Subject: Palletizing robot arm for our bagging lines

Hello,

We build end-of-line packing cells for feed, flour and cement plants. We need a floor-mounted, four-axis palletizing robot arm that lifts bags and cartons off a conveyor and stacks them on pallets beside and behind it. We expect to take 150 a year. It is a middle-priced machine: cost matters, but a stopped line costs our customers more.

It must carry 165 kg, gripper included, at a reach of 3200 mm, and repeat within ±0.5 mm. The load must stay level at all times. We need half a turn each way at the base and a full turn each way at the gripper. Speeds should be at least 100°/s at the base, 90°/s for the arm's own movements and 220°/s at the gripper.

The halls are dusty and unheated, from 0 to 45 °C, so we ask for IP54. The control cabinet is separate and stands outside the fence. The supply is 400 V three-phase, and the arm may draw 8 kW. Our grippers need a signal lead and compressed air at 6 bar through a 10 mm hose.

The gripper side is ISO 9409-1-160-6-M10. Our floor plates have eight M20 anchors. Measured from the swing axis, they are at ±320 along and ±270 across, and at ±270 along and ±320 across.

The arm arrives by fork truck, on forks of 125 x 45 mm, through a gate 1.6 m wide and 2.7 m high. It may weigh 2000 kg at most.

If an axis ever runs past its limit at full speed, the arm must stop without wrecking its main structure. Parts that are changed afterwards are acceptable.

Regards,
Cell engineering

---

**What the load asks**

The payload weighs 165 x 9.81 = 1.62 kN. At full reach it puts 1.62 x 3.2 = 5.2 kN m on the base. The arm's own weight raises this to an estimated 13 kN m, still to be tested. Reach, mass and the level load decide the layout.

**Keeping weight off the arm**

1. *Both arm motors sit at the shoulder.* A crank and push rod drive the forearm. The alternative is a motor and reducer at the elbow, which weigh 87 kg and add 87 x 9.81 x 1.26 = 1.1 kN m to axis 2. Its torque would also react on the lower arm, so axis 2 would have to hold the forearm's moment too, up to 3.1 kN m even with its counterweight, and it has only 0.7 in hand.

2. *Rods keep the gripper level.* Two levelling rods and a triangle at the elbow form two more parallelograms. A driven wrist pivot would do the same, but it puts another motor and brake at the far end. The short sides are angled so that neither loop comes within 22° of dead centre over the whole range.

3. *The links are 1265 and 1425 mm*, with 275 from swing axis to shoulder and 250 from wrist pivot to flange. The elbow opens to 168° only. There the push rod still has a lever of 467 x sin 17.2° = 138 mm, and the payload alone loads it with about 17 kN. With the elbow straight the lever would be 42 mm.

**Holding axis 2 up**

4. *A spring balancer helps axis 2.* With the lower arm 85° forward, axis 2 has to hold about 7 kN m, while its drive gives 4.7 continuously. Three nested springs pull 15.5 kN on a lever of nearly 200 mm, which takes off 3.1 kN m. A counterweight on a 0.5 m lever would need 630 kg and break the mass limit.

5. *A cast-iron weight on the crank's tail* helps axis 3. At an estimated 110 kg and 0.7 m it takes off about 0.75 kN m.

**Drives, axis by axis**

- Axis 1: the hollow reducer allows 3.1 kN m rated and 7.8 peak. The loaded arm's inertia is an estimated 3750 kg m², so the peak reaches 110°/s in about 0.9 s.
- Axis 2: it holds about 4.0 kN m. The motor gives 35 x 159 x 0.85 = 4.7 kN m rated, and 11.7 peak. The reducer allows 4.9 and 12.25.
- Axis 3: it holds about 3.1 kN m with the same drive.
- Axis 4: the load hangs on a vertical axis, so torque only accelerates it. The motor gives 6 x 73.2 x 0.8 = 0.35 kN m, and the reducer allows 0.49.

6. *The swing motor stands 295.5 mm off the axis*, which leaves the centre free for cables. An idler bridges the gap. A single pair of module 3 gears with the same pinion would need a wheel 531 mm across, wider than the reducer.

7. *A cylindrical roller bearing between the crank's and lower arm's hubs* lets each support the other. It floats along its axis, so it needs no setting and does not spread the cheeks. Elbow, wrist and rod pivots have preloaded taper rollers, which leave no play.

**Stopping a full half turn, and a crash**

8. *The swing stop moves.* A fixed post as thick as the slider's would stop the 60 mm striker at 169°. Here the striker pushes a slider along a T-slot onto a steel tube, at 182°. The drive's peak puts 7.8 / 0.262 = 30 kN on the tube, which yields at 452 mm² x 235 MPa = 106 kN. With the drive cut off, a full-speed crash of 6.9 kJ folds it by about 65 mm of the 71 available.

9. *Axes 2 and 3 land on polyurethane.* The forward pad has a lever of only 124 mm, so the drive's peak alone presses it with 94 kN. A bulkhead in the lower arm and a beam in the turntable stand behind it.

**Structure and process**

10. *The frame is ductile iron, sand-cast.* At 150 a year patterns pay, and cores give closed boxes with bosses and cable ways that a weldment would need many plates for. The forearm beam sees only about 10 MPa from payload and wrist, 480 mm from the elbow, so stiffness and a castable 10 mm wall set its section.

**Leads, air and dust**

11. *The harness runs inside the base, lower arm and forearm.* It lies in a greased loop on the base's floor plate and rises through an 88 mm tube. Half a turn over 1.1 m is about 160° per metre, and the cables are made for 180. A socket and an air union at the wrist serve the gripper, whose lead and hose pass down through the flange.

12. *Pivot seals face outward.* They keep dust out and let old grease escape. The motors have no fans.

**Making**

- 17 castings: mostly 1.5° draft and 3 mm stock on machined faces.
- Pins: 42CrMo4, turned, quenched and tempered; all but the idler pin are ground.
- Gears: 16MnCr5, hobbed and case-hardened, bores ground.
- Caps, spacers, motor plates and tool flange: turned C45.
- Sheet covers, cable tabs and pointers: laser-cut S235.
- Bought: motors, reducers, bearings, seals, buffers, connectors, cable clamps.

**Assembly and service**

1. Fit the swing stop, floor plate, swing reducer and centre gear to the base.
2. Bolt turntable, gear train and swing table together, and lower them onto the reducer.
3. Join crank and lower arm at their bearing and hoist them between the cheeks. Push both reducers in from outside, then fit motors and counterweight.
4. Pin the forearm root, fit the push rod, and bolt on the beam.
5. Fit the swing motor. Its clamping collar is tightened through a plugged hole.
6. Fit wrist, triangle and levelling rods.
7. Close the balancer in a press and hang it with the lower arm upright. A jack screw brings its rod end into line for the pin.
8. Fit the connector box, pull in and connect the harness, grease and zero.

In service, the encoder cells come out with their own lid while the power is on. Buffers and pads unscrew; a crush tube comes off with its end plate, in which it is glued.

**Check against the brief**

- Payload 165 kg: met on holding torque, 4.0 of 4.7 kN m on axis 2 and 3.1 of 4.7 on axis 3.
- Reach 3200 mm: met. At the 168° elbow limit, which I keep for the push rod's sake, the two links span 2675 mm, and 275 + 2675 + 250 = 3200. A forearm of 1420 mm would end at 3195.
- Repeatability ±0.5 mm: to be tested. The swing gears' flanks are left unground; their play of 0.32 mm at 121.5 mm radius, divided by 35.6, gives 0.24 mm at full reach before the reducer's own.
- Level load: met by the linkage, whose rods match the links at 1265 and 1425 mm.
- Turns: met, ±180° and ±360°.
- Speeds: 110, 100 and 245°/s lie within the motors' 3000 rpm. The large motors are rated at 1500 rpm, so their torque at full speed is to be tested.
- IP54 and 0 to 45 °C: to be tested.
- 400 V and separate cabinet: met, with 400 V motors, no servo amplifiers in the arm and two sockets for the cabinet's leads. 8 kW: to be tested on a real cycle, since the motors' ratings add up to 18.3 kW. Axis 1's peak alone is 7.8 x 1.92 = 15 kW at 110°/s, so the controller must cap the ramps unless the buyer means an average.
- Gripper face, air, signals and anchors: met, with six M10 on a 160 mm circle, a 10 mm hose on 10 bar unions, an 8-pin socket, and eight 22 mm holes at the given places.
- Gate: met, 1369 mm wide, and about 2170 high with axis 2 at -40° and axis 3 at 15°.
- Fork truck: the pockets are 138 x 90. In that pose the forearm's tail reaches about 1040 mm behind the swing axis and the wrist pivot 840 in front, so mast clearance is to be tested.
- Mass: not shown. The nominal figure is 1700 kg; my sum by links is nearer 1820, only 9% under the 2000 allowed, so the castings' masses must be worked out from the model before release.
- Crash: to be tested. A forward crash may put some 170 kN on the shoulder bearing, which is rated at 95 static. The pad and that bearing are then changed, and both arm reducers are inspected. If axis 1's drive keeps pushing, its tube needs 6.9 / (106 - 30) = 91 mm, more than it has, so it needs a safety-rated limit and encoder like axis 4's, which aren't in the model yet. Axis 4 has no mechanical stop, and with the controller's limit alone a runaway there would wind up the gripper's lead and hose. Its drive therefore has a safety-rated position limit and its motor a safety-rated encoder, which cut the torque and set the brake at 362°. The slack that lead and hose need while the load runs out is to be tested.
- Cost: not costed.
- Uptime: open. The lives of reducers, bearings and harness must be worked out for the buyer's cycle.

Other weak spots: small shrink cavities are likely in the larger castings, so the first ones should be X-rayed. On a pedestal, axis 3 needs a movable stop in the right cheek's tapped holes. The linkage is open and relies on the cell's fence.

design.py (build123d, millimetres) builds the pieces and their assembly, and ends with product, the parts list, where each made piece names the folder of its shop programs. Its other words: bodies: what moves as one, the first standing still; joins: how the copies of a body hold; joints: a tree, each at 0 in the pose drawn; stops: copies that meet at the end of a range; loops: pins that close a linkage; couples: gears, screws, belts and cables; followers: pushed along until they touch; springs: their two ends; cables: drawn only; order: each copy with the way it comes from, and how far; show: about six seconds of the product at work; stands: false if it is held, hung or bolted down; mounted: what a wall, door or bench holds; yearly: how many are made in a year; spec: the ratings, loads, sizes and flows of such a product; drives: what moves each axis; tools: tool points with their payload. Part 1 of 6:

FILE: design.py
"""Four-axis palletizing robot, 165 kg at 3200 mm. x along the arm, y to its left, z up; lower arm upright, forearm level."""
import math
from functools import cache

from build123d import *


# ---------------------------------------------------------------- skeleton
SHOULDER_X, SHOULDER_Z = 275, 885
LOWER_ARM, FOREARM, WRIST_OFFSET = 1265, 1425, 250
TAIL = (-465, 42)  # crank and forearm tail, (x, z) from their axes
LOW_LEVEL = (-340, 122)  # short side of the lower levelling loop
HIGH_LEVEL = (350, 265)  # short side of the upper levelling loop
TRUNNION = (-335, 920)  # balancer pivot on the turntable
BALANCER_Y, BALANCER_LEVER = 150, 200  # lever on the lower arm
PUSH_ROD_Y = -105
PAYLOAD, ORANGE = 165, "#e8803e paint"

# ---------------------------------------------------------------- foundry and screws
STOCK, DRAFT, LEAST_DRAFT, TOOLING_HOLE, JIG_POINT = 3, 1.5, 1.1, 8.5, 118
BREAK = 0.3  # chamfer on the stop dog, and on the cut edges of the castings, where it is left undrawn
THREADS = {3: 0.5, 4: 0.7, 5: 0.8, 6: 1, 8: 1.25, 10: 1.5, 12: 1.75, 16: 2, 20: 2.5, 24: 3}  # pitch
TAP_DRILL = {3: 2.5, 4: 3.3, 5: 4.2, 6: 5, 8: 6.8, 10: 8.5, 12: 10.2, 16: 14, 20: 17.5, 24: 21}
CLEARANCE = {3: 3.4, 4: 4.5, 5: 5.5, 6: 6.6, 8: 9, 10: 11, 12: 13.5, 16: 17.5, 20: 22}
HEADS = {3: (5.5, 2.5), 4: (7, 3), 5: (8.5, 4), 6: (10, 5), 8: (13, 6), 10: (16, 8), 12: (18, 10), 16: (24, 14)}  # head, key
PRESS, TIGHT, SLIP = 0.05, 0.09, 0.05  # on the shaft's diameter; tight: where both faces are left as turned, and for the cross pin
SEAT = 0.04  # a bore that grips a bearing's outer ring is so much under it
SHIM = 0.5  # chosen at assembly, in steps of 0.1, for the preload of a pair of taper rollers


def ring(d, count, first=0.0):
    """Points on a bolt circle."""
    return [polar(d / 2, first + 360 * k / count) for k in range(count)]


def polar(r, angle):
    return r * math.cos(math.radians(angle)), r * math.sin(math.radians(angle))


def grid(us, vs):
    return [(u, v) for u in us for v in vs]


# ---------------------------------------------------------------- pivots
TAPERS = {"30207": (35, 72, 18.25, 17, 15), "30208": (40, 80, 19.75, 18, 16), "30210": (50, 90, 21.75, 20, 17), "30211": (55, 100, 22.75, 21, 18)}  # bore, outside, width, inner ring, outer ring
STUB_D, STUB_BORE, STUB_SHANK, STUB_COLLAR_D, STUB_COLLAR, STUB_GAP = 55, 100, 40, 80, 21, 7  # elbow, wrist, trunnions: a stub pin and a 30211 a side
STUB_SEAT = STUB_COLLAR + TAPERS["30211"][2]
SEAL_LIP = 3  # left standing in an ear's bore, for its seal to stop on
CROSS_WIDTH, CROSS_RELIEF, CROSS_FLOOR = 21, 6, 14  # between crank and lower arm: an NU 211, which floats along the axis, in a blind seat
CROSS_DEPTH = STUB_COLLAR - STUB_GAP + CROSS_WIDTH
CROSS_SHANK_D, CROSS_HEAD_D, CROSS_HEAD = 85, 95, 5  # its pin is pressed through the crank from outside, and the reducer's output shuts the head in
ELBOW_EAR, WRIST_EAR, CAP = 70, 50, 12  # outer face of the ear from the pin's shoulder; cap thickness
ELBOW_CAP_D, WRIST_CAP_D, ELBOW_CAP_BOSS, WRIST_CAP_BOSS, CAP_BOSS = 168, 146, 116, 84, 2
CAP_RECESS, FORK_CAP_RECESS, NIPPLE_HEAD = 90, 70, 3  # shims and spigots leave the rollers' cages free
ELBOW_CAP_SCREWS, WRIST_CAP_SCREWS = ring(146, 6), ring(126, 4, 45)
FORK_D, FORK_BORE, FORK_EYE, FORK_IN, FORK_OUT, FORK_RING, FORK_R = 40, 80, 23, 26, 60, 13, 62  # push rod ends: a through pin and two 30208; half widths
FORK_SEAT, FORK_COLLAR_D = FORK_EYE + FORK_RING + TAPERS["30208"][2], 60
THIN_CAP, FORK_CAP_D, FORK_CAP_SCREWS = 8, 120, ring(102, 4, 45)
LINK_D, LINK_BORE, LINK_SEAL, LINK_COLLAR_D, LINK_COLLAR, LINK_GAP, LINK_EYE = 35, 72, 68, 50, 16, 5, 45  # levelling rods: an overhung pin and two 30207 back to back
LINK_SHORT, LINK_LONG, LINK_R = 62, 100, 50  # housing lengths, boss radius
LINK_SHOULDER = LINK_COLLAR + TAPERS["30207"][2] - TAPERS["30207"][4]
LINK_STACK = 56  # housing length less the spacer
LINK_CAP_D, LINK_CAP_SCREWS, LUG_CAP_D, LUG_CAP_SCREWS = 98, ring(85, 4, 45), 92, ring(66, 2, 20)
HUB_D, HUB_BORE, HUB_SEAL, HUB_COLLAR_D, HUB_COLLAR, HUB_LENGTH, HUB_SPACER, HUB_R = 50, 90, 85, 65, 18, 102, 34, 63  # triangle: two 30210 back to back
HUB_SHOULDER = HUB_COLLAR + TAPERS["30210"][2] - TAPERS["30210"][4]
HUB_CAP_D, HUB_CAP_SCREWS = 120, ring(106, 4, 45)

# ---------------------------------------------------------------- motors and reducers
BIG_MOTOR = dict(square=176, corner=20, length=305, flange=20, spigot=114.3, circle=200, screw=12, shaft=35, out=79, key=(10, 8, 56), cap=96)
WRIST_MOTOR = dict(square=110, corner=12, length=262, flange=12, spigot=95, circle=130, screw=8, shaft=19, out=55, key=(6, 6, 32), cap=96)
MOTOR_SHOULDER = 6  # of a motor's shaft, from its flange
ARM_RATIO = 159  # solid cycloidal reducer of the 500N class; lengths from its output face
RV_OUTPUT, RV_SPIGOT, RV_D, RV_SEAT, RV_BACK, RV_LENGTH, RV_PILOT = 245, 284, 325, 45, 85, 112, 6
RV_CASE_SCREWS, RV_OUTPUT_SCREWS, RV_FACE_SEALS = ring(304, 24, 7.5), ring(200, 18, 10), (149, 228)  # an O-ring on either side of the output's screws
GREASE_R, GREASE_ANGLE, GREASE_D = 108, 120, 6  # old grease leaves through the output face, between its O-rings
PLATE_RING, PLATE_FACE, PLATE_WALL = 103, 147, 32  # motor plate: under its screw heads, under the motor, round its blind holes
LEFT_OUTPUT, RIGHT_OUTPUT = 215, -190
SWING_REDUCTION, WRIST_REDUCTION = 35.61, 32.54  # hollow cycloidal reducers of the 320C and 50C classes
SWING = dict(output=310, case=370, flange=440, spigot=356, height=105, bore=110, sleeve=126, hub=164, wheel=125, skirt=12, seals=(149, 279))
WRIST = dict(output=156, case=222, flange=222, spigot=182, height=62, bore=48, sleeve=62, hub=100, wheel=102, skirt=6, seals=(85,))
SWING_OUTPUT_SCREWS, SWING_GRIP, SWING_WHEEL_SCREWS = ring(240, 12, 15), 76, ring(146, 6)
WRIST_OUTPUT_SCREWS, WRIST_WHEEL_SCREWS, WRIST_CASE_SCREWS = ring(124, 8, 22.5), ring(82, 6), ring(204, 8, 22.5)
SWING_MODULE, SWING_PINION, SWING_IDLER, SWING_WHEEL, SWING_FACE = 3, 20, 48, 81, 25
WRIST_MODULE, WRIST_PINION, WRIST_WHEEL, WRIST_FACE, BACKLASH = 2, 36, 81, 20, 0.08
SWING_ANGLE = -107  # where the swing motor stands
IDLER_R = SWING_MODULE * (SWING_WHEEL + SWING_IDLER) / 2
IDLER_TO_PINION = SWING_MODULE * (SWING_IDLER + SWING_PINION) / 2
IDLER_AT, PINION_AT = polar(IDLER_R, SWING_ANGLE), polar(IDLER_R + IDLER_TO_PINION, SWING_ANGLE)
SWING_CASE_SCREWS = ring(410, 18, SWING_ANGLE)[2:-1]  # three are left out under the idler
WRIST_MOTOR_Y = -WRIST_MODULE * (WRIST_PINION + WRIST_WHEEL) / 2

# ---------------------------------------------------------------- base, swing table, turntable (heights from the floor)
FOOT, FOOT_HEIGHT, PEDESTAL_R, PEDESTAL_Z, BASE_DECK, BASE_TOP, BASE_WALL = 355, 38, 255, 145, 185, 190, 18
ANCHORS = [(s * a, t * b) for s, t in grid((1, -1), (1, -1)) for a, b in ((320, 270), (270, 320))]
BASE_TOOLING = grid((255, -255), (255, -255)) + grid((325, -325), (325, -325))  # fixture holes in the foot
# The robot is carried with axis 2 at -40 and axis 3 at 15 degrees, which puts its centre of mass between the ends of the pockets.
POCKET_HALF, POCKET_Y, POCKET_Z, POCKET_WALL = 150, (200, 338), (40, 130), 16  # each takes a fork of 125 x 45
FLOOR_D, FLOOR_T, FLOOR_SUNK, FLOOR_SCREWS = 506, 3, 12, ring(492, 6)  # the plate that shuts the base from below
BLOCK, BLOCK_WALL = (-340, -186, 190), 22  # at the rear, under the swing stop: from x, to x, half width
HAND_HOLE_AT, HAND_HOLE, HAND_COVER, HAND_COVER_SCREWS = (-262, 108), (90, 96), (124, 130), grid((-54, 54), (-57, 57))  # in the block's left end
DECK_TOOLING = ring(344, 12, 15)  # under the reducer, outside its seals
DECK_POSTS, DECK_POST = [(95, -85), (95, 85)], 36  # cast as high as the rails, to stand on while the foot is milled, and then milled off
SPOUT_X, SPOUT_Z, SPOUT_SCREWS = -375, 95, grid((-88, 88), (-35, 35))  # cable way to the connector box
SWING_OUTLET, SWING_GREASE_R, SWING_GREASE_D = (234, 0, 166), 132, 10  # under the reducer
# Axis 1 turns a full turn, so its stop is a slider that the striker pushes along a T-slot, onto a crush tube at either end, at 182 degrees
# The drive's peak, 30 kN there, leaves a tube elastic (106 kN). The loaded arm at full reach and speed, 6.9 kJ, folds it by 66 mm at most, and it is changed.
# Striker, slider, end plates and rails bear its first peak of 160 kN.
STRIKER_R, STRIKER_D, STRIKER_Z, STRIKER_SEAT = 262, 60, 261, 50
TRACK_HALF, TRACK_NECK, TRACK_W, TRACK_HIGH, RAIL_TOP = 180, 60, 88, 18, 256  # its floor is level with the top of the base
SLIDER_FOOT, SLIDER_POST, SLIDER_ROOT, SLIDER_TOP, SLIDER_PLAY = 100, (53, 40), 3, 286, 0.6
CRUSH_D, CRUSH_WALL, CRUSH_LENGTH, CRUSH_SUNK, CRUSH_Z = 40, 4, 105, 4, 232
END_PLATE, END_PLATE_DROP, END_PLATE_SCREWS = (136, 60, 30), 5, [(-50, 0), (50, 0)]  # its middle lies so far under the tube's
SLIDER_TRAVEL = TRACK_HALF + CRUSH_SUNK - CRUSH_LENGTH - SLIDER_POST[1] / 2
TUBE_D, TUBE_BORE, TUBE_FLANGE_D, TUBE_FLANGE, TUBE_Z = 100, 88, 124, 8, (150, 375)
TABLE_R, TABLE_Z, TABLE_RIM, TABLE_TOP = 356, BASE_DECK + SWING["height"], 322, 352
SWING_GEAR_Z, GEAR_FLOOR, GEAR_ROOF, TABLE_SEAT = BASE_DECK + SWING["wheel"], 306, 338, 318
TABLE_TOOLING = [polar(334, a) for a in (-150, -85, -65, -48, 60, 105, 150, 180)]  # fixture holes in the rim
DRUM_R, DRUM_Z, DRUM_WALL, DRUM_LEDGE = 298, 456, 20, 408
DRUM_SCREWS = [polar(274, a) for a in (-54, -18, 18, 45, 72, 108, 135, 162, 195)]
DRUM_DOWELS = [polar(274, a) for a in (-36, 148)]
DOG_Z, DOG_T, DOG_SCREWS = 325, 12, [polar(336, a) for a in (-27, -9, 9, 27)]
STAND_FOOT, STAND_TOP, STAND_BORE = 18, 576 - TABLE_TOP, 36
IDLER_Z, IDLER_FACE, IDLER_PIN = GEAR_FLOOR + 3, 28, 20
IDLER_PLAY, STAND_GRIP = 0.02, 0.01  # of the ball bearings' rings that stand still: the idler's slide on their pin, the pinion's is a light press in the stand
STAND_WAIST, STAND_FLANGE = 47, 24
COLLAR_BORE, COLLAR_D, COLLAR_W, COLLAR_SCREW, COLLAR_SEAT = 45, 73, 19, 29.5, 9  # closes the swing pinion's socket on the motor's shaft; its screw's offset and seat
STAND_SCREWS = [(-IDLER_TO_PINION + u, v) for u, v in (polar(90, a) for a in (78, 125, 235, 282))]  # from the pinion, x outward
STAND_PLUG = (-134, 0, 34)  # grease port over the idler
STAND_TOOLING = [polar(80, a) for a in (-70, 0, 90)]  # under the motor
STAND_UNDER_SCREWS = [(-8, 56), (-8, -56)]  # from beneath, where the motor hides the foot
LIP_X, LIP_Z, LIP_BEAM, LIP_PAD = 425, 715, 354, (399, -50, 702)  # a beam inside the lip, from this x, carries the pad
TIE, TIE_Z, TIE_PARTING = [(-288, -43, 9), (110, -150, 9)], (510, 580), 545  # rib across the tub's open quarter
RIGHT_PARTING, LEFT_PARTING = -250, 258  # between the two cores of each cheek
RING_R, RING_Y, RIM_Y, STOP_HOLES = 213, -258, -326, [polar(200, 144 - 18 * k) for k in range(11) if k != 2]
SHOULDER_EYE = (215, -272, 1110)
FRONT_HOLE = (-43, 642, 22)  # y, z, radius
RIGHT_HOLE, LEFT_HOLE, CHEEK_HOLE = (170, RING_Y + 5, 600), (150, 307, 610), 52  # cable ways through the cheeks
BRACKET_X, BRACKET_T, BRACKET_Z = -305, 30, 630
BRACKET_SCREWS = grid((-120, -40, 40, 120), (-55, 55))  # about the balancer's plane
LOW_ROD_Y = 385  # inner face of the lower levelling rod
LOW_ROD_BOW = 35  # backward, so that it clears the left motor while the forward stop of axis 2 gives

# ---------------------------------------------------------------- lower arm, crank, counterweight (from the shoulder axis)
ARM_WALL, ARM_RIGHT, ROOT_HALF, FORK_FLOOR = 12, -138, 98, 1040
ARM_ROWS = [(0, -70, 170, -134, 180, 24), (110, -54, 152, -134, 178, 24), (230, -44, 140, -134, 160, 24), (380, -39, 138, -130, 136, 26), (560, -38, 138, -127, 128, 28),
            (760, -38, 138, -130, 130, 28), (920, -40, 138, -146, 146, 26), (1060, -45, 134, -162, 162, 22), (1170, -56, 110, -164, 164, 20), (1265, -70, 78, -164, 164, 18)]  # z, x0, x1, y0, y1, corner
ARM_TOOLING = [(-15, 165), (85, 160)]  # through both walls, behind the crank
ARM_GROOVE = (179, 50, 250, 880)  # axis x, radius, from z, to z
ARM_PADS = (600, 700, 860)  # harness pads on the back
ARM_CORNER_PADS = [(852, 912, -41, -134), (1000, 1060, -47, -152)]  # on the right edge of the back: from z, to z, out to x and y
ARM_WEB, ARM_WINDOW = [(136, 1038), (48, 1160)], (55, 1000, 1135)  # between the ears; its window's half width and ends
# The ears stand on a diaphragm under that window, which keeps the box square where they bring in the swing's torque.
DIAPHRAGM, DIAPHRAGM_WAY, DIAPHRAGM_FILLET = (974, 994), (38, 38), 5  # from z, to z; the harness's way through it, along the back wall: to x, half width
LUG_IN, LUG_OUT, LUG_PIN, BALL_HALF = 28, 48, 40, 14  # balancer lugs, from its plane; the ball floats between them, and the rod end's shank clears them
STOP_LUG_X, STOP_BUFFER, STOP_ANGLE = -25, (-170, 285), 58  # the crank's horn meets the buffer when it has turned so far toward the lower arm
BUFFER_D, BUFFER_H, BUFFER_STUD = 63, 50, 20
LIP_PAD_SIZE, BACK_PAD_SIZE, PAD_PLATE, PAD_SCREWS = (100, 40, 36), (90, 36, 18), 5, [(-30, 0), (30, 0)]
BULKHEAD = (40, 120, 140)  # across the lower arm, behind the place where it lands on the lip's pad: from x, from z, to z
# Drive and weight press that pad with 120 kN; the loaded arm at full speed, 1.3 kJ, squeezes it by 15 mm and to 235 kN. Bulkhead and beam bear both.
HEEL_ANGLE, HEEL_Y, HEEL_BUFFER = -46.5, (80, 122), (LIP_BEAM - 4, 103, 677)  # leaning back so far, the lower arm's heel meets a buffer in the tub
CRANK_STOP_ANGLE, CRANK_BUFFER = 21, (110, -168, 570)  # slope of the crank's underside where it lands on its buffer
BACK_X, BACK_PAD = -43, (-80, 905)  # the forearm's tail meets this pad as the elbow opens: y, z
CRANK_IN, CRANK_R = ARM_RIGHT - STUB_GAP, 185
CRANK_TOOLING = [*ring(320, 4, 45), (-330, -140), (-500, -170)]
WEIGHT_X, WING_T, WEIGHT_SCREWS, WEIGHT_TOP = -605, 31, grid((-335, -225), (-195, -140)), 60  # screws: y, z
WEIGHT_EYES, EYE_SEAT = [(-690, -285), (-690, -440)], (42, 2)  # spot face under a DIN 580 M20 collar: diameter, depth
WEIGHT_DOWELS = [(-358, -168), (-204, -168)]
PUSH_ROD_TOOLING = [(-50, 1130), (-222, 800), (-190, 400), (-45, 130)]  # fixture holes

# ---------------------------------------------------------------- forearm, triangle, rods (from the elbow)
JOINT_X, JOINT_Z, JOINT_FLANGE = 302, 104, 18
JOINT_SCREWS, JOINT_DOWELS = grid((-72, -36, 0, 36, 72), (-83, 83)), [(-84, 0), (84, 20)]
ROOT_WALL, ROOT_PARTING, ROOT_TOP = 12, 50, 198
ROOT_ROWS = [(-465, -160, -52, -14, 98, 14), (-390, -160, -50, -10, 110, 14), (-290, -140, 4, 2, 150, 16), (-190, -104, 74, 14, 186, 18), (-110, -93, 92, 12, 198, 18),
             (0, -93, 93, 10, 198, 18), (150, -93, 93, 10, 198, 18), (290, -93, 93, 10, 198, 18)]  # x, y0, y1, z0, z1, corner
ROOT_TOP_HOLES = grid((-112, 108), (-62, 62))
COVER_AT, COVER_SIZE, COVER_SCREWS = (160, 102), (150, 128), grid((-62, 62), (-51, 51))
BEAM_WALL, TIP_HALF = 10, 118
BEAM_ROWS = [(310, 34, 174, -90, 90, 14), (480, 32, 170, -88, 88, 18), (700, 14, 146, -83, 83, 30), (900, -12, 118, -77, 77, 38), (1080, -34, 92, -73, 73, 38),
             (1200, -46, 76, -86, 86, 30), (1325, -56, 62, -108, 108, 22), (1425, -56, 56, -114, 114, 18)]  # x, z0, z1, y0, y1, corner
BEAM_FLUTE, FLUTE_R, FLUTE_SAG = [(990, 76, 41), (1200, 87, 15)], 50, 11  # its ends on the left flank; the right one is its mirror
TRIANGLE_HUB_Y = ROOT_HALF + ELBOW_EAR + CAP + LINK_GAP
TRIANGLE_Y, TRIANGLE_T, TRIANGLE_PARTING = 268, 24, 280
TRIANGLE_TOOLING = [(203, 166), (214, 141), (-215, 118), (-120, 95)]  # fixture holes
HIGH_LUG_Y = 157  # inner face of the wrist's lug

# ---------------------------------------------------------------- wrist (from its pivot)
WRIST_BOTTOM, WRIST_DECK, WRIST_REAR, WRIST_FRONT, WRIST_SIDE, WRIST_ARM, WRIST_FLOOR = -190, -85, 84, 361, -176, 20, 16
WRIST_DRAINS = [(150, -125), (330, -112), (150, 115), (322, 118)]
WRIST_PLUG, WRIST_VENT, WRIST_OUTLET = (236, -179, -122), (200, 0), (-33, 0)  # grease in at the pad, air out at the deck, old grease out through the flange
WRIST_TUBE_D, WRIST_TUBE_BORE, WRIST_SUMP = 40, 34, 2  # the gripper's leads and hose go down through axis 4
FLANGE_D, FLANGE_T, FLANGE_PILOT, FLANGE_REGISTER = 214, 28, 4, 8
FLANGE_SCREWS, FLANGE_PIN = ring(160, 6, 30), (80, 0)  # ISO 9409-1-160-6-M10
WRIST_BOX, WRIST_BOX_AT, WRIST_BOX_SCREWS = (124, 92, 236), (278, 46), [(-48, -14), (48, -14)]

# ---------------------------------------------------------------- balancer (from its trunnions, z toward the lower arm)
BARREL_R, BARREL_WALL, BARREL_REAR, BARREL_SEAT, BARREL_FRONT, BARREL_BOSS = 146, 14, -195, 268, 318, 166
BARREL_SCREWS = ring(276, 8, 22.5)
PISTON_Z, PISTON_T, SEAT_T, NUT_RECESS, ROD_D = -188, 13, 8, 6, 40
GUIDE_D, GUIDE_TAIL_D, GUIDE_REAR, GUIDE_FLANGE = 65, 62, 100, 4  # a tube with a bush at each end carries the rod
BUSH_D, BUSH_LENGTH, WIPER_WIDTH = 50, 40, 7
NUT_THREAD, EYE_THREAD, EYE_REACH, EYE_DEPTH = 30, 35, 85, 40  # the rod's two ends; the rod end's shank and its thread
# They pull 8 kN with the lower arm upright, and 15.5 kN with it 85 degrees forward, which takes 3.1 of the 7 kN m off axis 2.
# The long preload keeps the swing of their shear stress under 340 MPa over the whole stroke; its peak (645, 695, 740) and the gap to solid (43 or more) are within EN 13906-1.
SPRINGS = {"outer": (20, 240, 7.25, 620, "right"), "middle": (15, 188, 9, 640, "left"), "inner": (11, 146, 11.5, 680, "right")}  # wire, outside, working coils, free length, hand
SPRING_STEPS = (11, 9, 7)  # each centres a spring, by more than half its wire, and seats the next
SPRING_FITTED = BARREL_SEAT - SEAT_T - PISTON_Z - PISTON_T
BALANCER_SPAN = (SHOULDER_X - BALANCER_LEVER - TRUNNION[0], SHOULDER_Z - TRUNNION[1])
BALANCER_LENGTH = math.hypot(*BALANCER_SPAN)

# ---------------------------------------------------------------- connector box, harness, sheet metal and board
BOX_W, BOX_H, BOX_RIM, BOX_PARTING, BOX_Z, BOX_WALL, LID_T = 260, 296, 145, 127, 22, 8, 6
LID_H, LID_AT, MOUTH_AT = 147, 74.5, 71  # two lids: the lower one carries the sockets, the upper one the battery board
BOX_MOUTH, REBATE, REBATE_DEPTH, GASKET_T = (216, 110), (236, 130), 2.7, 4  # the foam is squeezed by a third
LID_SCREWS = grid((-124, 124), (15, 105)) + grid((-55, 55), (142,))  # of the upper lid, outside its gasket
SOCKETS, SOCKET_SIZE, SOCKET_SCREWS = {"Power": -100, "Signal": -46}, (140, 43), grid((-65, 65), (-16, 16))  # size 24B housings
AIR_INLET, UNION, UNION_THREAD = (90, -46), 20, 24  # push-in bulkhead union for the gripper's air
EARTH_AT = (85, 30, 21)
LANE, LANE_Z, ENTRY_D = 18, 75, 80  # pitch of the harness, its height where it enters the base, and its hole in the bridge
POWER_D, SIGNAL_D, WRIST_LANES = 13, 7, {-LANE: 7, -6.5: 10, 5: 7, 16.5: 10}  # to the wrist: encoder, motor, the gripper's lines, air
LANES = {**{(y, z): POWER_D if z else SIGNAL_D for y, z in grid((-LANE, 0, LANE), (LANE, 0))}, **{(y, -LANE): d for y, d in WRIST_LANES.items()}}  # place: diameter
ROW = dict(zip([(-LANE, -LANE), (-LANE, 0), (-LANE, LANE), (-6.5, -LANE), (0, LANE), (0, 0), (5, -LANE), (LANE, LANE), (LANE, 0), (16.5, -LANE)],
               (-59, -48.5, -35, -20, -5, 8.5, 19, 32.5, 46, 58)))  # in the connector box the leads lie side by side
ENTRY_T, ENTRY_SLOT, ENTRY_FRAME, ENTRY_FRAME_SCREWS = 14, (134, 24), (160, 44), grid((-73, 73), (-15, 15))  # grips and seals them in the box's back
ENTRY_PLATE, ENTRY_PLATE_SCREWS = 92, grid((-37, 37), (-37, 37))  # grips them on the bridge
BIGHT_AT, BIGHT_R = (20, 66), {"Power": 42, "Signal": 36}  # spare length in the box, which lets the lower lid be drawn 200 off
LOOP_Z = FLOOR_SUNK + LANE + POWER_D / 2  # the harness lies greased on the floor plate, where 1.1 m of it share the twist of axis 1
BASE_LOOP = [(-240, 0, 70, 0), (-155, -70, 52, -80), (-70, -141, LOOP_Z, 0), (110, -141, LOOP_Z, 0), (180, -70, LOOP_Z, 90), (110, 0, LOOP_Z, 180), (80, 0, LOOP_Z, 180)]  # x, y, z, heading
BRIDGE_POSTS, BRIDGE_POST, BRIDGE_T = ring(278, 2, SWING_ANGLE + 90), 30, 6  # holds the harness over the cable tube
CLAMP, CLAMP_SCREWS = (72, 24, 26), [(-27, 0), (27, 0)]  # for the run to the wrist; its seats follow
TUB_CLAMP, FOOT_CLAMP, FORK_CLAMP, ROOT_CLAMP, TIP_CLAMP, WRIST_CLAMP = (LIP_BEAM, 30, 690), (-40, 5, 92), (-24, 0, 1055), (160, 70, 102), (1349, 0, -20), (100, 0, -84)
WRIST_SAG = (20, -96)  # lowest place of the slack that hangs under the wrist pivot: x, z
LEAD_CLAMP, LEAD_CLAMP_SCREWS, LEAD_LANES = (52, 20, 20), [(-19, 0), (19, 0)], {6: POWER_D, -8: SIGNAL_D}  # holds both leads of a main motor
TAB_AT, TAB_LOW, TAB_SCREWS, TAB_CLAMP, TAB_T = 158, 46, [(0, -20), (0, 20)], 63, 6  # cable tab on a motor's front: from its flange, under its axis; the clamp, under the screws
SWING_CLAMP = (81, -296, 612)  # for the swing motor's leads, on the back of the right cheek
# Mastering: each axis has a pointer, set at the works, that faces a pin on the next link when the axis is at 0. Axis 3 is read at the elbow, once axis 2 is set.
MARK_Z, MARK_Y, MARK_SCREWS, MARK_PIN, MARK_PIN_SUNK = LOWER_ARM + 98, -132, [(0, -9), (0, 9)], 6, 8
ELBOW_PIN, SHOULDER_PIN, SHOULDER_MARK = (0, -92, 102), (59, -218, 270), (SHOULDER_X + 59, -256, 1152)
SWING_MARK, SWING_MARK_SCREWS, SWING_PIN = (126, 90), [(0, -30), (0, 30)], (70, 306)  # x and z on the left fork pocket; angle and z on the table's rim
WRIST_MARK_Y, WRIST_MARK_SCREWS, FLANGE_PIN_Z = -120, [(-11, -18), (11, -18)], 18
BOARD_SIZE, BOARD_T, BOARD_HOLES, BOARD_PLUG, BOARD_Z, BOARD_POST = (110, 70), 1.6, grid((-50, 50), (-30, 30)), (0, -27), MOUTH_AT, 10
BOARD_CELLS = [(-26, 22), (-26, 2)]  # plus ends of two AA holders


# ================================================================ shapes that many pieces are built from
SKETCH = {"x": Plane.YZ, "y": Plane.XZ, "z": Plane.XY}
WAYS = {"+x": Vector(1, 0, 0), "-x": Vector(-1, 0, 0), "+y": Vector(0, 1, 0), "-y": Vector(0, -1, 0), "+z": Vector(0, 0, 1), "-z": Vector(0, 0, -1)}


def facing(way, x=0.0, y=0.0, z=0.0):
    """A face that looks that way. Its own x is the piece's x (its y, on faces that look along x)."""
    return Plane((x, y, z), x_dir=(0, 1, 0) if way[1] == "x" else (1, 0, 0), z_dir=WAYS[way])


def radial(axis, r, angle, along):
    """A face on a round about that axis of the piece, at an angle from x."""
    out = SKETCH[axis].from_local_coords(polar(1, angle))
    return Plane(out * r + WAYS["+" + axis] * along, x_dir=WAYS["+" + axis], z_dir=out)


def leaning(plane, axis, angle):
    """The same face, turned about its own origin."""
    return Plane(plane.origin, x_dir=plane.x_dir.rotate(axis, angle), z_dir=plane.z_dir.rotate(axis, angle))


def mirrored(points):
    """The same points, seen from the other side of the plate."""
    return [(u, -v) for u, v in points]


def outline(circles):
    """The line drawn anticlockwise round circles (u, v, r), as a belt round pulleys; a negative r is a hollow corner."""
    runs = []
    for (u0, v0, r0), (u1, v1, r1) in zip(circles, circles[1:] + circles[:1]):
        turn = math.atan2(v1 - v0, u1 - u0) - math.acos((r0 - r1) / math.hypot(u1 - u0, v1 - v0))
        out = Vector(math.cos(turn), math.sin(turn))
        runs.append((Vector(u0, v0) + out * r0, Vector(u1, v1) + out * r1))
    edges = []
    for (a, b), (c, _) in zip(runs, runs[1:] + runs[:1]):
        edges.append(Edge.make_line(a, b))
        if (c - b).length > 1e-6:
            edges.append(Edge.make_tangent_arc(b, b - a, c))
    return Wire(edges)


def corners(points):
    """The circles that round off a polygon of (u, v, radius), drawn anticlockwise."""
    circles = []
    for before, (u, v, r), after in zip(points[-1:] + points, points, points[1:] + points[:1]):
        a, b = (Vector(before[:2]) - Vector(u, v)).normalized(), (Vector(after[:2]) - Vector(u, v)).normalized()
        centre = Vector(u, v) + (a + b).normalized() * (r / math.sin(math.radians(a.get_angle(b)) / 2))
        circles.append((centre.X, centre.Y, math.copysign(r, b.cross(a).Z)))
    return circles


def oblong(u0, u1, v0, v1, r):
    return [(u1 - r, v0 + r, r), (u1 - r, v1 - r, r), (u0 + r, v1 - r, r), (u0 + r, v0 + r, r)]


def centred(w, h, r):
    return oblong(-w / 2, w / 2, -h / 2, h / 2, r)


def slab(axis, circles, low, high, edge=0.0, parting=None, draft=DRAFT):
    """An outline (or one circle) extruded along an axis, with rounded edges, and with draft away from the parting if there is one."""
    way, plane = WAYS["+" + axis], SKETCH[axis]
    wire = outline(circles) if len(circles) > 1 else Wire.make_circle(circles[0][2], Plane(circles[0][:2]))
    start = low if parting is None else min(max(parting, low), high)
    face = Pos(way * start) * (plane * Face(wire))
    if parting is None:
        solid = Solid.extrude(face, way * (high - low))
    else:
        halves = [Solid.extrude_taper(face if face.normal_at().dot(way) * (end - start) > 0 else -face, way * (end - start), draft) for end in (low, high) if end != start]
        solid = halves[0].fuse(*halves[1:]).solid() if halves[1:] else halves[0]
    if edge:
        ends = [end for end in (low, high) if parting is None or end != start]
        solid = solid.fillet(edge, [e for e in solid.edges() if any(all(abs((e @ t).dot(way) - end) < 1e-3 for t in (0, 0.5, 1)) for end in ends)])
    return solid


def even(rows, count):
    """Rows at even steps, on curves that pass through the given ones and never overshoot them."""
    rates = [[(v - u) / (b[0] - a[0]) for u, v in zip(a, b)] for a, b in zip(rows, rows[1:])]
    slopes = [rates[0], *([2 * p * q / (p + q) if p * q > 0 else 0 for p, q in zip(a, b)] for a, b in zip(rates, rates[1:])), rates[-1]]
    out = []
    for i in range(count):
        s = rows[0][0] + (rows[-1][0] - rows[0][0]) * i / (count - 1)
        k = max(j for j in range(len(rows) - 1) if rows[j][0] <= s + 1e-9)
        h = rows[k + 1][0] - rows[k][0]
        t = (s - rows[k][0]) / h
        out.append([(1 + 2 * t) * (1 - t) ** 2 * a + t * (1 - t) ** 2 * h * p + t * t * (3 - 2 * t) * b + t * t * (t - 1) * h * q for a, b, p, q in zip(rows[k], rows[k + 1], slopes[k], slopes[k + 1])])
    return out


def limb(rows, along, pull, parting=0.0, wall=0.0, count=13):
    """A flowing link: a loft through rows (place, a0, a1, b0, b1, corner), b along the pull, its flanks drafted from the parting. With wall: the room inside."""
    across = WAYS["+" + ({"x", "y", "z"} - {along, pull}).pop()]
    lean, sections = math.tan(math.radians(DRAFT + 0.3)), []
    for s, a0, a1, b0, b1, r in even(rows, count):
        a0, a1, b0, b1, r = a0 + wall, a1 - wall, b0 + wall, b1 - wall, max(r - wall, 6)
        up, down = r + lean * (b1 - r - parting), r + lean * (parting - b0 - r)
        wire = outline([(a1, parting, 0), (a1 - up, b1 - r, r), (a0 + up, b1 - r, r), (a0, parting, 0), (a0 + down, b0 + r, r), (a1 - down, b0 + r, r)])
        sections.append(Plane(WAYS["+" + along] * s, x_dir=across, z_dir=across.cross(WAYS["+" + pull])) * wire)
    return Solid.make_loft(sections)


def spun(points):
    """A section of (radius, z) revolved about z."""
    points = [p for p, q in zip(points, points[1:] + points[:1]) if p != q]
    return Solid.revolve(Face(Wire.make_polygon([(r, 0, z) for r, z in points])), 360, Axis.Z)


def rod(plane, d, low, high, points=((0, 0),)):
    """Cylinders square to a plane."""
    return [plane * Solid.make_cylinder(d / 2, high - low, Plane((u, v, low))) for u, v in points]


# ================================================================ machined features: each cuts the piece in hand and is listed for its programs
FEATURES = []


def cut(solids):
    add(solids, mode=Mode.SUBTRACT, clean=False)


def faced(plane, w, h=None, hole=0.0, corner=0.0):
    """Takes the stock off a round pad of diameter w, or off a field of w by h; one that is sunk has the cutter's corners."""
    FEATURES.append(dict(kind="face", plane=plane, w=w, h=h, hole=hole))
    cut([plane * slab("z", centred(w, h, corner), 0, 3 * STOCK)] if h else rod(plane, w, 0, 3 * STOCK))


def bored(plane, d, depth, cored=0.0, fit=True, left=0.0):
    """A bore below the plane: from a cored hole, from a cored pocket with so much left on wall and floor, or from the solid. A fit is finished and has a lead-in."""
    FEATURES.append(dict(kind="bore", plane=plane, d=d, depth=depth, cored=cored, fit=fit, left=left))
    lead = 1 if fit else 0
    cut([plane * spun([(0, -depth), (d / 2, -depth), (d / 2, -lead), (d / 2 + lead, 0), (d / 2 + lead, 0.01), (0, 0.01)])])


def drilled(plane, points, d, depth, tap=0, thread=0.0, ream=False, sink=None, above=0.0, tooling=False, pitch=None, point=140):
    """Holes of full diameter to depth, with the drill's point. sink: (diameter, depth) of a counterbore or spot face."""
    FEATURES.append(dict(kind="hole", plane=plane, points=points, d=d, depth=depth, tap=tap, thread=thread, ream=ream, sink=sink, above=above, tooling=tooling, pitch=pitch))
    section = [(0, -depth - d / 2 / math.tan(math.radians(point / 2))), (d / 2, -depth)]
    if tap:
        section += [(d / 2, -thread), (tap / 2, -thread)]
    if sink:
        section += [(section[-1][0], -sink[1]), (sink[0] / 2, -sink[1])]
    hole = spun(section + [(section[-1][0], above + 0.01), (0, above + 0.01)])
    cut([plane * Pos(u, v) * hole for u, v in points])


def tapped(plane, points, m, thread, **more):
    drilled(plane, points, TAP_DRILL[m], thread + math.ceil(2.5 * THREADS[m]), tap=m, thread=thread, **more)


def ported(plane, points, depth, spot=0.0):
    """Grease ports for DIN 908 plugs M10 x 1, spot-faced so deep on a cast face."""
    drilled(plane, points, 9, depth, tap=10, thread=12 + spot, pitch=1, sink=(18, spot) if spot else None)


def outlet(plane, depth):
    """A way out for old grease, shut by a DIN 906 plug M14 x 1.5."""
    drilled(plane, [(0, 0)], 12.5, depth, tap=14, thread=13, pitch=1.5, point=JIG_POINT)


def mark_hole(plane, depth=MARK_PIN_SUNK + 2):
    drilled(plane, [(0, 0)], MARK_PIN, depth, ream=True, point=JIG_POINT)


def tracked(plane, neck, w, high, half, depth):
    """A T-slot along the plane's y, open at both ends; its neck is cast."""
    FEATURES.append(dict(kind="track", plane=plane, neck=neck, w=w, high=high, half=half, depth=depth))
    cut([plane * Solid.make_box(wide, 2 * half, tall, Plane((-wide / 2, -half, -depth))) for wide, tall in ((neck, depth + 1), (w, high))])


def island(plane, w, h, depth, root=0.0):
    """Leaves an oblong of w by h standing on the block in hand, with a radius at its root."""
    FEATURES.append(dict(kind="island", plane=plane, w=w, h=h, depth=depth, root=root))
    waste = Solid.make_box(4 * w, 4 * h, depth + 1, Plane((-2 * w, -2 * h, -depth))).cut(slab("z", centred(w, h, 4), -depth, 1)).solid()
    foot = [e for e in waste.edges().group_by(Axis.Z)[0] if abs(e.center().X) < w and abs(e.center().Y) < h]
    cut([plane * (waste.fillet(root, foot) if root else waste)])


def counterbored(plane, points, m, depth, sunk=None, **more):
    """Clearance holes for cap screws; the heads lie flush, or sunk so far."""
    drilled(plane, points, CLEARANCE[m], depth + 0.2, sink=(math.floor(HEADS[m][0] + 1.5 + m // 16), m + 0.5 if sunk is None else sunk), **more)


def step_line(steps, start, edge, side):
    """The line along steps (diameter, length) of a shaft (side 1) or a bore (side -1), its standing edges chamfered."""
    points, z = [], start
    for k, (d, length, *_) in enumerate(steps):
        before, after = [edge if not 0 <= j < len(steps) else min(edge, side * (d - steps[j][0]) / 4) for j in (k - 1, k + 1)] if d else (0, 0)
        points += [(d / 2 - side * before, z), (d / 2, z + before)] if before > 0 else [(d / 2, z)]
        z += length
        points += [(d / 2, z - after), (d / 2 - side * after, z)] if after > 0 else [(d / 2, z)]
    return points


def turned(outside, inside=None, start=0.0, edge=0.8):
    """A piece from the lathe: steps (diameter, length) along z, outside and in. A third word marks a step as "ground" or gives its thread's pitch."""
    inside = inside or [(0, sum(step[1] for step in outside))]
    FEATURES.append(dict(kind="turn", outside=outside, inside=inside, start=start, edge=edge))
    add(spun(step_line(outside, start, edge, 1) + step_line(inside, start, edge, -1)[::-1]))


def toothed(module, teeth, low, high):
    """Involute teeth of 20 degrees, cut into the blank in hand; a tooth stands on x."""
    FEATURES.append(dict(kind="teeth", module=module, teeth=teeth, low=low, high=high))
    pitch, angle = module * teeth / 2, math.radians(20)
    base, root, tip = pitch * math.cos(angle), pitch - 1.25 * module, pitch + module + 0.3

    def half_gap(r):
        roll = math.acos(min(base / r, 1))
        return math.degrees(math.pi / 2 / teeth + BACKLASH / 2 / pitch - math.tan(angle) + angle + math.tan(roll) - roll)

    first = max(base, root + 0.3 * module)
    radii = [first + (tip - first) * k / 4 for k in range(5)]
    left, right = [[Vector(*polar(r, side * half_gap(r)), low - 1) for r in radii] for side in (1, -1)]
    feet = [Vector(*polar(root, side * (half_gap(first) - math.degrees(0.1 * module / root))), low - 1) for side in (1, -1)]
    over = Vector(tip + module, 0, low - 1)
    section = Wire([Edge.make_spline(left), Edge.make_spline(right), *Wire.make_polygon([left[0], *feet, right[0]], close=False).edges(), *Wire.make_polygon([left[-1], over, right[-1]], close=False).edges()])
    gap = Solid.extrude(Face(section), (0, 0, high - low + 2))
    cut([Rot(0, 0, 360 * (k + 0.5) / teeth) * gap for k in range(teeth)])


def casting(skin, cores=()):
    """The rough casting: its skin less its cores."""
    add(skin)
    if cores:
        cut(list(cores))


def plate(circles, holes=(), windows=()):
    """A flat outline with round holes (d, points) and windows."""
    return Face(outline(circles), [Wire.make_circle(d / 2, Plane((u, v, 0))) for d, points in holes for u, v in points] + [outline(w) for w in windows])


def sheet(t, base, flanges=()):
    """Sheet metal on z = 0, bent at a radius of t. A flange is (way, place of its edge, width of its bend, up or down as 1 or -1, its plate: x along the bend, y away from it)."""
    FEATURES.append(dict(kind="sheet", t=t, base=base, flanges=flanges))
    add(Solid.extrude(base, (0, 0, t)))
    for way, edge, width, up, leaf in flanges:
        frame = Location(Plane(WAYS[way] * edge + Vector(0, 0, t / 2), x_dir=WAYS[way].cross(Vector(0, 0, 1)), z_dir=(0, 0, 1)))
        hinge = Axis((0, 0, 1.5 * t * up), (up, 0, 0))
        add(frame * Solid.revolve(Face.make_rect(width, t, Plane.XZ), 90, hinge))
        add(frame * (Pos(0, 0, -t / 2) * Solid.extrude(leaf, (0, 0, t))).rotate(hinge, 90))


def leaf(width, length, r=0.0):
    return [(width / 2, 0, 0), (width / 2 - r, length - r, r), (r - width / 2, length - r, r), (-width / 2, 0, 0)]


# ================================================================ base, swing table and turntable
LEAN = math.tan(math.radians(DRAFT))
SWING_MARK_SEAT = leaning(facing("+y", SWING_MARK[0], FOOT - 3 - LEAN * (SWING_MARK[1] - 20), SWING_MARK[1]), Axis.X, DRAFT)
SWING_PIN_SEAT = radial("z", TABLE_R, *SWING_PIN)
HAND_HOLE_SEAT = leaning(facing("+y", HAND_HOLE_AT[0], BLOCK[2] - LEAN * HAND_HOLE_AT[1], HAND_HOLE_AT[1]), Axis.X, DRAFT)
TRACK_ENDS = [Plane((-STRIKER_R, s * TRACK_HALF, CRUSH_Z), x_dir=(-s, 0, 0), z_dir=(0, s, 0)) for s in (1, -1)]
CRANK_BUFFER_SEAT = leaning(facing("+z", *CRANK_BUFFER), Axis.Y, -CRANK_STOP_ANGLE)
LIP_PAD_SEAT = Plane(LIP_PAD, x_dir=(0, 1, 0), z_dir=(0, 0, 1))
TUB_CLAMP_SEAT = leaning(facing("-x", *TUB_CLAMP), Axis.Y, DRAFT)


@cache
def base_skin():
    edge = [(FOOT - 45, -FOOT + 45, 45), (FOOT - 30, -268, 30), (FOOT + 2, -190, -40), (FOOT + 2, -120, -40), (FOOT - 25, -45, 20), (FOOT - 25, 45, 20), (FOOT + 2, 120, -40), (FOOT + 2, 190, -40), (FOOT - 30, 268, 30), (FOOT - 45, FOOT - 45, 45)]
    (rear, front, half), neck = BLOCK, TRACK_NECK / 2 - STOCK
    with BuildPart() as skin:
        add(slab("z", edge + [(-x, -y, r) for x, y, r in edge], -STOCK, FOOT_HEIGHT, 4, 0))
        add(slab("z", [(0, 0, PEDESTAL_R + 2)], 20, PEDESTAL_Z, 6, 0))
        add(slab("z", [(0, 0, PEDESTAL_R - 20)], 100, BASE_TOP - 2, 4, 0))
        add(slab("z", [(0, 0, SWING["case"] / 2 - 3)], BASE_TOP - 10, BASE_TOP + STOCK, 0, 0))
        add([slab("z", [(*at, DECK_POST / 2)], BASE_TOP, RAIL_TOP, 0, 0) for at in DECK_POSTS])
        add(slab("z", oblong(-POCKET_HALF, POCKET_HALF, -FOOT + 3, FOOT - 3, 6), 20, PEDESTAL_Z - 1, 3, 0))  # fork pockets
        add(slab("z", oblong(SPOUT_X - STOCK - 3, -200, -108, 108, 8), 0, PEDESTAL_Z + 5, 3, 0))
        add(slab("z", oblong(rear, front, -half, half, 8), 0, RAIL_TOP, 2, 0))
        add(slab("z", oblong(front - 20, front + 25, 2 - half, half - 2, 6), 20, PEDESTAL_Z - 2, 0, 0))
        add(slab("z", oblong(-STRIKER_R - neck, neck - STRIKER_R, -half - 20, half + 20, 4), BASE_TOP + STOCK, RAIL_TOP + 1, 0, RAIL_TOP + 1), mode=Mode.SUBTRACT)  # between the rails
        for y in (-118, 118):  # ribs
            add(Solid.make_loft([Pos(0, 0, z) * outline(oblong(180, x, y - w, y + w, 4)) for z, x, w in ((20, 314, 12), (140, 196, 8.5))], ruled=True))
    return skin.part


def base_cores():
    inner, side, (rear, _, half), (x, z), (w, h) = PEDESTAL_R - BASE_WALL, POCKET_Y[0] - POCKET_WALL, BLOCK, HAND_HOLE_AT, HAND_HOLE
    room = spun([(0, 0), (inner, 0), (inner - 2, 120), (inner - 22, 140), (inner - 40, PEDESTAL_Z), (TUBE_D / 2 - STOCK, PEDESTAL_Z), (TUBE_D / 2 - STOCK, 230), (0, 230)])
    room &= slab("z", centred(2 * PEDESTAL_R, 2 * side, 10), -10, 240, 0, -10)
    rebate = slab("z", [(0, 0, FLOOR_D / 2 - 1)], -40, FLOOR_SUNK - STOCK, 0, 0)
    chamber = slab("z", oblong(rear + BLOCK_WALL, -190, BLOCK_WALL - half, half - BLOCK_WALL, 14), POCKET_Z[0], BASE_TOP - 24, 8, 60).cut(slab("z", [(0, 0, PEDESTAL_R)], 0, BASE_TOP))
    ways = [slab("x", oblong(-68, 68, SPOUT_Z - 42, SPOUT_Z + 38, 15), SPOUT_X - 50, -300), slab("x", oblong(-120, 120, POCKET_Z[0] + 2, SPOUT_Z + 38, 20), -280, -170),
            slab("y", oblong(x - w / 2, x + w / 2, z - h / 2, z + h / 2, 22), 140, half + 25)]
    pockets = [slab("x", oblong(*sorted(s * y for y in POCKET_Y), *POCKET_Z, 6), -POCKET_HALF - 25, POCKET_HALF + 25) for s in (1, -1)]
    return [room.fuse(rebate, chamber, *ways), *pockets]

def make_base():
    with BuildPart() as base:
        casting(base_skin(), base_cores())
        drilled(facing("+z", z=FOOT_HEIGHT), BASE_TOOLING, TOOLING_HOLE, FOOT_HEIGHT + STOCK + 1, tooling=True)
        drilled(facing("+z", z=BASE_TOP), DECK_TOOLING, TOOLING_HOLE, BASE_TOP - PEDESTAL_Z + 1, tooling=True)
        for y in (-FOOT / 2, FOOT / 2):
            faced(facing("-z", -10, y), 2 * FOOT + 50, FOOT + 6)
        bored(facing("-z"), FLOOR_D + 4, FLOOR_SUNK, cored=2 * (POCKET_Y[0] - POCKET_WALL), fit=False)
        tapped(facing("-z", z=FLOOR_SUNK), FLOOR_SCREWS, 6, 12)
        for at in DECK_POSTS:
            bored(facing("+z", *at, RAIL_TOP), DECK_POST + 5, RAIL_TOP - BASE_TOP - STOCK, fit=False)
        top = facing("+z", z=BASE_TOP)
        faced(top, SWING["case"] - 2, hole=TUBE_D - 2 * STOCK)
        bored(top, SWING["output"], BASE_TOP - BASE_DECK, cored=TUBE_D - 2 * STOCK)
        deck = facing("+z", z=BASE_DECK)
        bored(deck, TUBE_FLANGE_D + 2, TUBE_FLANGE, cored=TUBE_D - 2 * STOCK, fit=False)
        bored(deck.offset(-TUBE_FLANGE), TUBE_D, BASE_DECK - TUBE_FLANGE - PEDESTAL_Z + 1, cored=TUBE_D - 2 * STOCK)
        tapped(deck, SWING_OUTPUT_SCREWS, 16, 27)  # blind, since grease stands on these screws
        drilled(deck, [(SWING_GREASE_R, 0)], SWING_GREASE_D, BASE_DECK - SWING_OUTLET[2] + 3)
        outlet(facing("+x", *SWING_OUTLET), SWING_OUTLET[0] - SWING_GREASE_R - 2)
        for end in TRACK_ENDS:
            faced(end.shift_origin(end.from_local_coords((0, -END_PLATE_DROP))), 160, END_PLATE[1] + 10)
            tapped(end, END_PLATE_SCREWS, 16, 34)
        tracked(facing("+z", -STRIKER_R, 0, RAIL_TOP), TRACK_NECK, TRACK_W, TRACK_HIGH, BLOCK[2], RAIL_TOP - BASE_TOP)
        tapped(HAND_HOLE_SEAT, HAND_COVER_SCREWS, 6, 12)
        tapped(SWING_MARK_SEAT, SWING_MARK_SCREWS, 6, 19)
        drilled(facing("+z", z=FOOT_HEIGHT), ANCHORS, CLEARANCE[20], FOOT_HEIGHT + 1, sink=(40, 2))  # M20 floor anchors
        spout = facing("-x", SPOUT_X, 0, SPOUT_Z)
        faced(spout.shift_origin((SPOUT_X, 0, 75)), 226, 166)
        tapped(spout, SPOUT_SCREWS, 8, 18)
    return base.part


def on_stand(points):
    """Points of the motor stand, in the swing table's own x and y."""
    return [tuple(Vector(u, v).rotate(Axis.Z, SWING_ANGLE) + Vector(PINION_AT))[:2] for u, v in points]


STAND_OUTLINE = [(2, 0, 54), (-8, 56, 14), (-IDLER_TO_PINION, 0, 101), (-8, -56, 14)]


@cache
def swing_table_skin():
    seat = [(*on_stand([(u, v)])[0], r + 2) for u, v, r in STAND_OUTLINE]
    with BuildPart() as skin:
        add(slab("z", [(0, 0, TABLE_R)], TABLE_Z, TABLE_RIM, 4, TABLE_Z + 8))
        add(slab("z", [(0, 0, SWING["flange"] / 2 + 4)], TABLE_Z - STOCK, TABLE_Z + 5, 0, TABLE_Z + 8))
        platform = [(0, 0, DRUM_R + 3)]
        add(slab("z", platform, TABLE_RIM - 5, TABLE_TOP + STOCK, 0, 0))
        add(spun([(156, TABLE_RIM), (250, TABLE_RIM), (255, TABLE_RIM + 5), (257, 360), (149, 360), (151, TABLE_RIM + 5)]), mode=Mode.SUBTRACT)
        add(slab("z", seat, TABLE_RIM - 5, TABLE_TOP + STOCK, 0, 0))
        add([slab("z", [(x, y, 15)], TABLE_RIM - 5, DOG_Z + 2, 0, 0) for x, y in DOG_SCREWS])
        add(slab("z", [(STRIKER_R, 0, 46)], TABLE_RIM - 5, TABLE_TOP + STOCK, 0, 0))
    return skin.part


def swing_table_cores():
    pilot, room, seal = SWING["spigot"] / 2 - STOCK, 130 - STOCK, 60 - STOCK
    gear_room = spun([(0, 250), (pilot, 250), (pilot, TABLE_Z + 10), (room, TABLE_Z + 10), (room, GEAR_ROOF - STOCK), (seal, GEAR_ROOF - STOCK), (seal, 390), (0, 390)])
    pockets = [slab("z", [(*at, r - STOCK)], GEAR_FLOOR + STOCK, 390) for at, r in ((IDLER_AT, 79), (PINION_AT, 37))]
    reliefs = spun([(234, 250), (300, 250), (298, TABLE_Z + 8), (294, TABLE_Z + 12), (240, TABLE_Z + 12), (236, TABLE_Z + 8)]).cut(
        slab("z", [(*polar(250, SWING_ANGLE), 70)], 240, 320), slab("z", [(STRIKER_R, 0, 56)], 240, 320))
    return [gear_room.fuse(*pockets), reliefs]


def make_swing_table():
    with BuildPart() as table:
        casting(swing_table_skin(), swing_table_cores())
        drilled(facing("+z", z=TABLE_RIM), TABLE_TOOLING, TOOLING_HOLE, TABLE_RIM - TABLE_Z + 1, tooling=True)
        under = facing("-z", z=TABLE_Z)
        faced(under, SWING["flange"] + 16, hole=SWING["spigot"] - 2 * STOCK)
        bored(under, SWING["spigot"], 13, cored=260 - 2 * STOCK)
        bored(under.offset(-13), 260, GEAR_ROOF - TABLE_Z - 13, cored=120 - 2 * STOCK, fit=False)
        bored(facing("-z", z=GEAR_ROOF), 120, TABLE_TOP - GEAR_ROOF + 0.5, cored=120 - 2 * STOCK)  # lip seal
        drilled(under, mirrored(DRUM_SCREWS), CLEARANCE[16], TABLE_TOP + STOCK - TABLE_Z + 1, sink=(28, 17))
        bored(facing("-z", STRIKER_R, 0, TABLE_Z), STRIKER_D, STRIKER_SEAT)
        top = facing("+z", z=TABLE_TOP)
        for y in (-180, 180):
            faced(top.shift_origin((0, y, TABLE_TOP)), 2 * DRUM_R + 24, 362)
        for at, d in ((IDLER_AT, 158), (PINION_AT, 74)):
            bored(facing("+z", *at, TABLE_TOP), d, TABLE_TOP - GEAR_FLOOR, fit=False, left=STOCK)
        bored(facing("+z", *IDLER_AT, GEAR_FLOOR), IDLER_PIN, 11)
        counterbored(facing("+z", z=TABLE_RIM), SWING_CASE_SCREWS, 12, TABLE_RIM - TABLE_Z, sunk=TABLE_RIM - TABLE_SEAT)
        tapped(top, on_stand(STAND_SCREWS), 8, 20)
        counterbored(under, mirrored(on_stand(STAND_UNDER_SCREWS)), 8, TABLE_TOP + STOCK - TABLE_Z, sunk=12)
        drilled(top, DRUM_DOWELS, 12, 22, ream=True)
        tapped(top, BRIDGE_POSTS, 6, 13)
        ported(under, mirrored([PINION_AT]), GEAR_FLOOR + STOCK - TABLE_Z + 1, 2)  # drains the gear pocket
        tapped(facing("+z", z=DOG_Z + 2), DOG_SCREWS, 10, 42, sink=(34, 2))
        mark_hole(SWING_PIN_SEAT)
    return table.part


def tub(wall):
    """The drum, and its flare to the oblong under the cheeks."""
    low = centred(2 * DRUM_R, 2 * DRUM_R, DRUM_R - 4)
    high = [(LIP_X - 45, -208, 45), (LIP_X - 45, 252, 45), (-258, 280, 45), (-258.5, -208, 45)]
    low, high = [[(x, y, r - wall) for x, y, r in circles] for circles in (low, high)]
    flare = Solid.make_loft([Pos(0, 0, DRUM_Z) * outline(low), Pos(0, 0, LIP_Z + 0.1 * wall) * outline(high)], ruled=True)
    return flare.fuse(slab("z", low, DRUM_LEDGE if wall else TABLE_TOP - STOCK, DRUM_Z, 0, DRUM_Z, LEAST_DRAFT))


def tapering(rows, r):
    """A rib or horn, lofted through oblongs (z, x0, x1, y0, y1)."""
    return Solid.make_loft([Pos(0, 0, z) * outline(oblong(*box, r)) for z, *box in rows], ruled=True)


HORN = [(LIP_Z, -190, 77, 294, 330), (SHOULDER_Z + LOW_LEVEL[1] - 25, SHOULDER_X + LOW_LEVEL[0] - 40, SHOULDER_X + LOW_LEVEL[0] + 40, 340, 372)]
